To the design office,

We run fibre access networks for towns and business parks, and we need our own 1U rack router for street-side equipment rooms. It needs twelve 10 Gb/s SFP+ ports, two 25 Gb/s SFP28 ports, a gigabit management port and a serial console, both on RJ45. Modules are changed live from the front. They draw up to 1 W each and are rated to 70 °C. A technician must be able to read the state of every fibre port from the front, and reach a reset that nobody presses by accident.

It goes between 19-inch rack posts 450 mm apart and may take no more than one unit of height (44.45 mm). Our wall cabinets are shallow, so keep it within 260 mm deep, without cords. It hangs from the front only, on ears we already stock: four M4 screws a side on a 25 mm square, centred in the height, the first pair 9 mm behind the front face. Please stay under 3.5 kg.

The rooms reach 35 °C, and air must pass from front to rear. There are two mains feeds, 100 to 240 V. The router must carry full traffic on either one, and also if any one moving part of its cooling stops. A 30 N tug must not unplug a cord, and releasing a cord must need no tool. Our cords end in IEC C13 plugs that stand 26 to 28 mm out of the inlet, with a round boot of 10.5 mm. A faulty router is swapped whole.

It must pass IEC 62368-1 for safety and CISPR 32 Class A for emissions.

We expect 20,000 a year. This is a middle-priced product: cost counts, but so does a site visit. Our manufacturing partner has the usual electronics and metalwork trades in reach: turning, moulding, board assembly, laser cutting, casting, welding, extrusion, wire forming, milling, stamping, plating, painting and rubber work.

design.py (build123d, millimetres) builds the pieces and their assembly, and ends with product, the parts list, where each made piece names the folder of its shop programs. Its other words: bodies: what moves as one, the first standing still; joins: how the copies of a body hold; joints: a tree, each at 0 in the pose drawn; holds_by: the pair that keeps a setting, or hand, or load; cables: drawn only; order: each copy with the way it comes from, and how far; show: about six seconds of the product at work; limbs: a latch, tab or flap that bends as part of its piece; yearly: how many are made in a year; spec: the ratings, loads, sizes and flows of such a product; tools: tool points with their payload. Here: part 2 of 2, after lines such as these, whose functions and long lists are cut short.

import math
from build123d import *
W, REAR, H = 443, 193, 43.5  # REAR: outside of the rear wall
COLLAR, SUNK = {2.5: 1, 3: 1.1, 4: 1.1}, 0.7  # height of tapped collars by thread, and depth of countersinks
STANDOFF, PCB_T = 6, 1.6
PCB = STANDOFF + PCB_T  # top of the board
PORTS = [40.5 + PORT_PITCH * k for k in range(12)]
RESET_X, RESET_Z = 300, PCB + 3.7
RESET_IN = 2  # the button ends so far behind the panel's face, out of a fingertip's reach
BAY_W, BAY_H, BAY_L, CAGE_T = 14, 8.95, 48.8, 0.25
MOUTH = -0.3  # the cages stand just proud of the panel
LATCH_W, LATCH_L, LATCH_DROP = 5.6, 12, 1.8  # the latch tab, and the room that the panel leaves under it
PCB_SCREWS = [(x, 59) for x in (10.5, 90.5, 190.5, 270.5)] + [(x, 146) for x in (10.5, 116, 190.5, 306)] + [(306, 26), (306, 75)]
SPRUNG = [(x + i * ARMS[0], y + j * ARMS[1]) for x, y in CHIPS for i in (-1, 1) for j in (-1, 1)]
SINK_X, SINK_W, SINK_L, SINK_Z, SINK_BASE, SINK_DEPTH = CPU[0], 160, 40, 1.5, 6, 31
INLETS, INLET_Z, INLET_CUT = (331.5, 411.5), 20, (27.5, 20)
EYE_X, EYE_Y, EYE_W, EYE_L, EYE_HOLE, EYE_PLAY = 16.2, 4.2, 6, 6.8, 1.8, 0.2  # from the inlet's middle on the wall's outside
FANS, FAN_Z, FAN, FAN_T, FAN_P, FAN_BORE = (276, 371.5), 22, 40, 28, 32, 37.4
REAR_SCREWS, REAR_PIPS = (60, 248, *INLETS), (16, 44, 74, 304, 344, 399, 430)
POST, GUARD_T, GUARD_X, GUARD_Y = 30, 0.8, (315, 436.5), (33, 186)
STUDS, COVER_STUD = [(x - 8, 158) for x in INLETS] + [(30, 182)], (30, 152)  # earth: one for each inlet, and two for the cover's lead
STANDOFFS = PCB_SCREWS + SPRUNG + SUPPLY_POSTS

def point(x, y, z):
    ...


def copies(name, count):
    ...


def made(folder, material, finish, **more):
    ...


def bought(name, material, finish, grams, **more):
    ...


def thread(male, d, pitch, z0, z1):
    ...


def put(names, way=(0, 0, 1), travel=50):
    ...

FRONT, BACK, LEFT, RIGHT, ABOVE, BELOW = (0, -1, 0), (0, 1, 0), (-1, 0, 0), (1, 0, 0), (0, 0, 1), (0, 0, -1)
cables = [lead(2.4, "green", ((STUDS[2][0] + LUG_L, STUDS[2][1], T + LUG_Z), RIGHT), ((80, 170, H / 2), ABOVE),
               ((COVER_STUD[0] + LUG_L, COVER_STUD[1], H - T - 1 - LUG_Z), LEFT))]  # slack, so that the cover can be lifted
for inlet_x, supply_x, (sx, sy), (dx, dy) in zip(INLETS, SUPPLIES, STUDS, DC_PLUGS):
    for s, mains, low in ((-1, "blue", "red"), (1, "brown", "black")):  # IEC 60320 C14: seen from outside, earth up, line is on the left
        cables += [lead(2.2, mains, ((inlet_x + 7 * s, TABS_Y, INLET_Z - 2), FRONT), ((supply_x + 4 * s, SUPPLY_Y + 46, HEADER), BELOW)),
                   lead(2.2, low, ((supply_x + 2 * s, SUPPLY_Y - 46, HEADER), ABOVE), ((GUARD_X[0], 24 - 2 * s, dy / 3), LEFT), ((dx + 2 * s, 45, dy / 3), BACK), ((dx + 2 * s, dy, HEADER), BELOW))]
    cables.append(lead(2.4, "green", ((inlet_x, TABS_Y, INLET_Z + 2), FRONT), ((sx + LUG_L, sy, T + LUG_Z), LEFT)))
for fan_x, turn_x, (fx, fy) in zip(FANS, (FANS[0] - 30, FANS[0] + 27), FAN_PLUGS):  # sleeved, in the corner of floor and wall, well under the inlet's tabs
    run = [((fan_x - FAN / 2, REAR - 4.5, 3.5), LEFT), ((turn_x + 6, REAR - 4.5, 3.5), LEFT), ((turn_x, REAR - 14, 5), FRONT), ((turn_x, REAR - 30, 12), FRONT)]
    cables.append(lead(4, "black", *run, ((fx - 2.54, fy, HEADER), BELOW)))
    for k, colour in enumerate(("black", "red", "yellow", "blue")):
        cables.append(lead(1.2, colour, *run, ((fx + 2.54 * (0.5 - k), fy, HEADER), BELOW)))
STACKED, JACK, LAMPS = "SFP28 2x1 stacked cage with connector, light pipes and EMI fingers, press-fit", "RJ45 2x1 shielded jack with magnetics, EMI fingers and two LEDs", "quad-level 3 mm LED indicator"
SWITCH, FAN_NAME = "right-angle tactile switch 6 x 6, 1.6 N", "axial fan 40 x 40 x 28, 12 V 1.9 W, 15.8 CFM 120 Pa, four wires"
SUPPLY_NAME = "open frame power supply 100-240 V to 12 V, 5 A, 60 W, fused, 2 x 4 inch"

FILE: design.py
EARTHING = ("Toothed washer", "Earth terminal", "Lock washer", "Earth nut")
SOLDERED = [*copies("SFP connector", 12), "Processor-1", "Port chip-1", "RJ45 jack-1", "Lamp housing-1", "Reset switch-1"]

product = {
    "name": "1U SFP+ rack router",
    "yearly": 20000,
    "pieces": {
        "Tray": made("tray", "galvanised steel DX51D", "#ececee paint"),

        "Cover": made("cover", "galvanised steel DX51D", "#ececee paint"),
        "Bail bracket": made("bail_bracket", "galvanised steel DX51D", "zinc steel"),
        "Supply guard": made("guard", "galvanised steel DX51D", "zinc steel"),
        "Insulating film": made("film", "PC V0", "black plastic"),
        "Main board": made("board", "FR4", "green circuit board"),
        "SFP cage": made("cage", "nickel silver", "nickel", flexible=True),  # only its latch, arms, fingers and pins spring
        "Light pipe": made("light_pipe", "PC", "clear", set=True),
        "Heat spreader": made("spreader", "aluminium A380", "aluminium"),
        "Heat sink": made("heat_sink", "aluminium 6063-T6", "dark grey anodised aluminium"),
        "Cord bail": made("bail", "stainless steel 304", "stainless steel", flexible=True),  # spring-hard wire
        "Spring": made("spring", "spring steel", "zinc steel"),
        "SFP connector": bought("SFP+ 20-contact host connector", "LCP", "black plastic", 0.8),
        "Stacked cage": bought(STACKED, "nickel silver", "nickel", 12),
        "Stacked connector": bought(STACKED, "LCP", "black plastic", 4),
        "Stacked light pipes": bought(STACKED, "PC", "clear", 1),
        "Jack shield": bought(JACK, "brass", "nickel", 4),
        "RJ45 jack": bought(JACK, "PBT V0", "black plastic", 10),
        "Lamp housing": bought(LAMPS, "PA6 V0", "black plastic", 1),
        "Power lamp": bought(LAMPS, "epoxy", "blue plastic", 0.1),
        "Fault lamp": bought(LAMPS, "epoxy", "red plastic", 0.1),
        "User lamp": bought(LAMPS, "epoxy", "green plastic", 0.1),
        "Reset switch": bought(SWITCH, "PA6", "black plastic", 0.5),
        "Reset button": bought(SWITCH, "POM", "black plastic", 0.05),
        "Processor": bought("four-core 1.7 GHz network processor, BGA 27 x 27, 11 W", "silicon", "nickel", 6),
        "Port chip": bought("14-port Ethernet port extender chip, BGA 23 x 23, 7 W", "silicon", "nickel", 4),
        "Thermal pad": bought("phase-change thermal pad 20 x 20 x 0.2, 5 W/mK", "silicone", "grey rubber", 0.2),
        "Sink gasket": bought("conductive fabric-over-foam EMI gasket 4 x 1.5 x 158, self-adhesive", "foam", "grey fabric", 0.3),
        "Heat pipe": bought("heat pipe 6 x 160, sintered wick", "copper", "copper", 14),
        "Fan frame": bought(FAN_NAME, "PBT-GF30 V0", "black plastic", 25),
        "Fan rotor": bought(FAN_NAME, "PBT-GF30 V0", "black plastic", 15),
        "Mains inlet": bought("IEC appliance inlet C14, 10 A, snap-in, 2 mm panel", "PA6 V0", "black plastic", 11),
        "Supply board": bought(SUPPLY_NAME, "circuit board", "green circuit board", 20),
        "Supply parts": bought(SUPPLY_NAME, "ferrite, copper and aluminium", "dark grey plastic", 95),
        "Standoff": bought("self-clinching standoff M3 x 6, through thread, barrel 5.4, steel", "zinc steel", "zinc steel", 0.8, threads=[thread(False, 3, 0.5, STANDOFF, 0)]),
        "Earth stud": {"bought": "STUD M4x10"},
        "Cover stud": bought("weld stud M4 x 8, ISO 13918 PT, steel 4.8, copper plated", "mild steel S235", "copper plated steel", 0.7, threads=[thread(True, 4, 0.7, 2, 8)]),
        "Lock washer": bought("spring lock washer M4, DIN 127 B, 4.1 x 7.6 x 0.9", "spring steel", "zinc steel", 0.2),
        "Earth nut": {"bought": "ISO4032 M4"},
        "Toothed washer": bought("toothed lock washer DIN 6798 A4.3", "spring steel", "zinc steel", 0.2),
        "Earth terminal": bought("tinned ring lug M4 for 1 mm2 wire, crimped", "copper, tinned", "tin", 0.6),
        **{name: {"bought": "ISO7045 M3x6"} for name in ("Board screw", "Supply screw", "Guard screw")},
        "Sink screw": {"bought": "ISO7045 M2.5x10"},
        "Cover screw": bought("undercut countersunk screw M3 x 5, cross recess", "steel", "zinc steel", 0.3, threads=[thread(True, 3, 0.5, SUNK, 5)]),
        "Fan screw": bought("countersunk thread-forming fan screw 4 x 6", "steel", "zinc steel", 0.6, threads=[thread(True, 4, -1.4, SUNK, 6)]),
        "Shoulder screw": bought("shoulder screw 4 x 12, M3 x 5.5", "alloy steel", "blackened steel", 2.2, threads=[thread(True, 3, 0.5, -1.5, -5.5)]),
        "Guard post": bought("male-female hexagon standoff M3 x 30 + 6, 5.5 across flats, brass", "brass", "brass", 6.7, threads=[thread(True, 3, 0.5, -0.75, -6), thread(False, 3, 0.5, POST, POST - 6)]),
    },
    "bodies": {"case": ["Tray-1"], "bail 1": ["Cord bail-1"], "bail 2": ["Cord bail-2"], "rotor 1": ["Fan rotor-1"], "rotor 2": ["Fan rotor-2"], "button": ["Reset button-1"]},
    "joins": [
        *[[name, "Tray-1", "press"] for name in copies("Standoff", len(STANDOFFS)) + copies("Earth stud", len(STUDS))],  # self-clinching
        ["Cover stud-1", "Cover-1", "weld"],  # by capacitor discharge, which leaves no mark outside
        *[[name, "Main board-1", "solder"] for name in SOLDERED],
        *[[name, "Main board-1", "press"] for name in ["Stacked cage-1", *copies("SFP cage", 12)]],
        *[[name, "Main board-1", "stake"] for name in copies("Light pipe", 12)],
        *[[f"Heat pipe-{k}", part, "glue"] for k in (1, 2) for part in (f"Heat spreader-{k}", "Heat sink-1")],  # thermal epoxy, cured in a jig
        *[[f"Thermal pad-{k}", f"Heat spreader-{k}", "glue"] for k in (1, 2)],  # only tacky; the springs hold them
        ["Insulating film-1", "Tray-1", "glue"], ["Sink gasket-1", "Heat sink-1", "glue"],  # self-adhesive
        *[[f"Mains inlet-{k}", f"Bail bracket-{k}", "snap"] for k in (1, 2)],
    ],
    "joints": [
        # A bail swings from the cover's edge down to the table; in a rack it swings on to the rear wall
        *[{"name": f"bail {k}", "type": "hinge", "on": "case", "moves": f"bail {k}", "at": point(x, REAR + EYE_Y, INLET_Z), "axis": point(*LEFT),
           "range": [-31, 104], "holds_by": [f"Cord bail-{k}", f"Bail bracket-{k}"]} for k, x in enumerate(INLETS, 1)],
        *[{"name": f"fan {k}", "type": "hinge", "on": "case", "moves": f"rotor {k}", "at": point(x, REAR, FAN_Z), "axis": point(*FRONT)} for k, x in enumerate(FANS, 1)],
        {"name": "reset", "type": "slide", "on": "case", "moves": "button", "at": point(RESET_X, RESET_IN, RESET_Z), "axis": point(*BACK), "range": [0, 0.25]},
    ],
    # A module's post presses its latch tab down by 0.65, and its lever by 0.3 more
    "limbs": [{"name": f"latch {k}", "of": f"SFP cage-{k}", "box": [[-LATCH_W / 2 - 0.1, -1, -1], [LATCH_W / 2 + 0.1, LATCH_L, 1]],
               "at": point(x, MOUTH + LATCH_L, PCB + CAGE_T / 2), "axis": point(*RIGHT), "range": [0, 5.6]} for k, x in enumerate(PORTS, 1)],
    "cables": cables,
    "order": [
        {"put": ["Tray-1"]},
        put(copies("Standoff", len(STANDOFFS)) + copies("Earth stud", len(STUDS)), BELOW, 15),
        {"group": "board", "steps": [
            {"put": ["Main board-1"]},
            put([*copies("SFP connector", 12), "Processor-1", "Port chip-1"]),
            put(["RJ45 jack-1", "Jack shield-1"]),
            put(["Lamp housing-1", *copies("Power lamp", 2), "Fault lamp-1", "User lamp-1"]),
            put(["Reset switch-1", "Reset button-1"]),
            put(["Stacked cage-1", "Stacked connector-1", "Stacked light pipes-1"]),
            put(copies("SFP cage", 12)),
            put(copies("Light pipe", 12))]},
        {"put": ["@board"], "path": [point(0, 2.5, 0), point(0, 0, 3), point(0, 22, 0), point(0, 0, 50)]},
        put(copies("Board screw", len(PCB_SCREWS))),
        {"group": "cooler", "steps": [{"put": ["Heat sink-1"]}, put(copies("Heat pipe", 2), FRONT), put(copies("Heat spreader", 2), BELOW),
                                      put(copies("Thermal pad", 2), BELOW), put(["Sink gasket-1"])]},
        {"put": ["@cooler"], "path": [point(0, 0, 50)]},
        *[put(copies(name, len(SPRUNG))) for name in ("Spring", "Shoulder screw")],
        put(copies("Sink screw", 4), BACK, 40),
        put(copies("Bail bracket", 2), FRONT, 12),
        *[put([f"Fan frame-{k}", f"Fan rotor-{k}"]) for k in (1, 2)],
        put(copies("Fan screw", 8), BACK, 15),
        *[put(copies(name, len(STUDS))) for name in EARTHING],
        put(copies("Mains inlet", 2), BACK, 30),
        put(["Insulating film-1"]),
        *[put([f"Supply board-{k}", f"Supply parts-{k}"]) for k in (1, 2)],
        put(copies("Supply screw", 4) + copies("Guard post", 4)),
        put(["Supply guard-1"]),
        put(copies("Guard screw", 4)),
        {"group": "lid", "steps": [{"put": ["Cover-1"]}, put(["Cover stud-1"], BELOW), *[put([f"{name}-4"], BELOW) for name in EARTHING]]},
        {"put": ["@lid"], "path": [point(0, 7, 0), point(0, 0, 50)]},  # it is laid on, then pushed forward under the ledge
        put(["Cover screw-1"], LEFT, 10), put(["Cover screw-2"], RIGHT, 10), put(copies("Cover screw", 2 + len(REAR_SCREWS))[2:], BACK, 10),
        put(copies("Cord bail", 2), BACK, 20),  # squeezed, and sprung into the eyes one end after the other
    ],
    "show": [{"move": {"bail 1": 72, "bail 2": 72}, "seconds": 1.5}, {"light": True, "seconds": 1},
             {"move": {"fan 1": 2160, "fan 2": 2160}, "seconds": 2.5, "steady": True}, {"move": {"bail 1": 0, "bail 2": 0}, "seconds": 1}],
    "spec": {
        "size": [REAR + SINK_DEPTH, W, None], "volts": 230, "watts": 49,
        "mates": [["SFP cage-1", "SFP cage"], ["Stacked cage-1", "SFP cage"], ["RJ45 jack-1", "RJ45 jack"], ["Mains inlet-1", "C14"], ["Tray-1", "fan 40 seat"]],
        "swap": {"pull": point(*FRONT), "grip": "Tray-1", "tools": True},  # the loose rack ears and their screws are left out
        "air": {"in": point(*FRONT), "watts": 38, "rise": 15},  # all but the processor's 11 W, although the port chip's heat too goes to the rear sink
    },
}
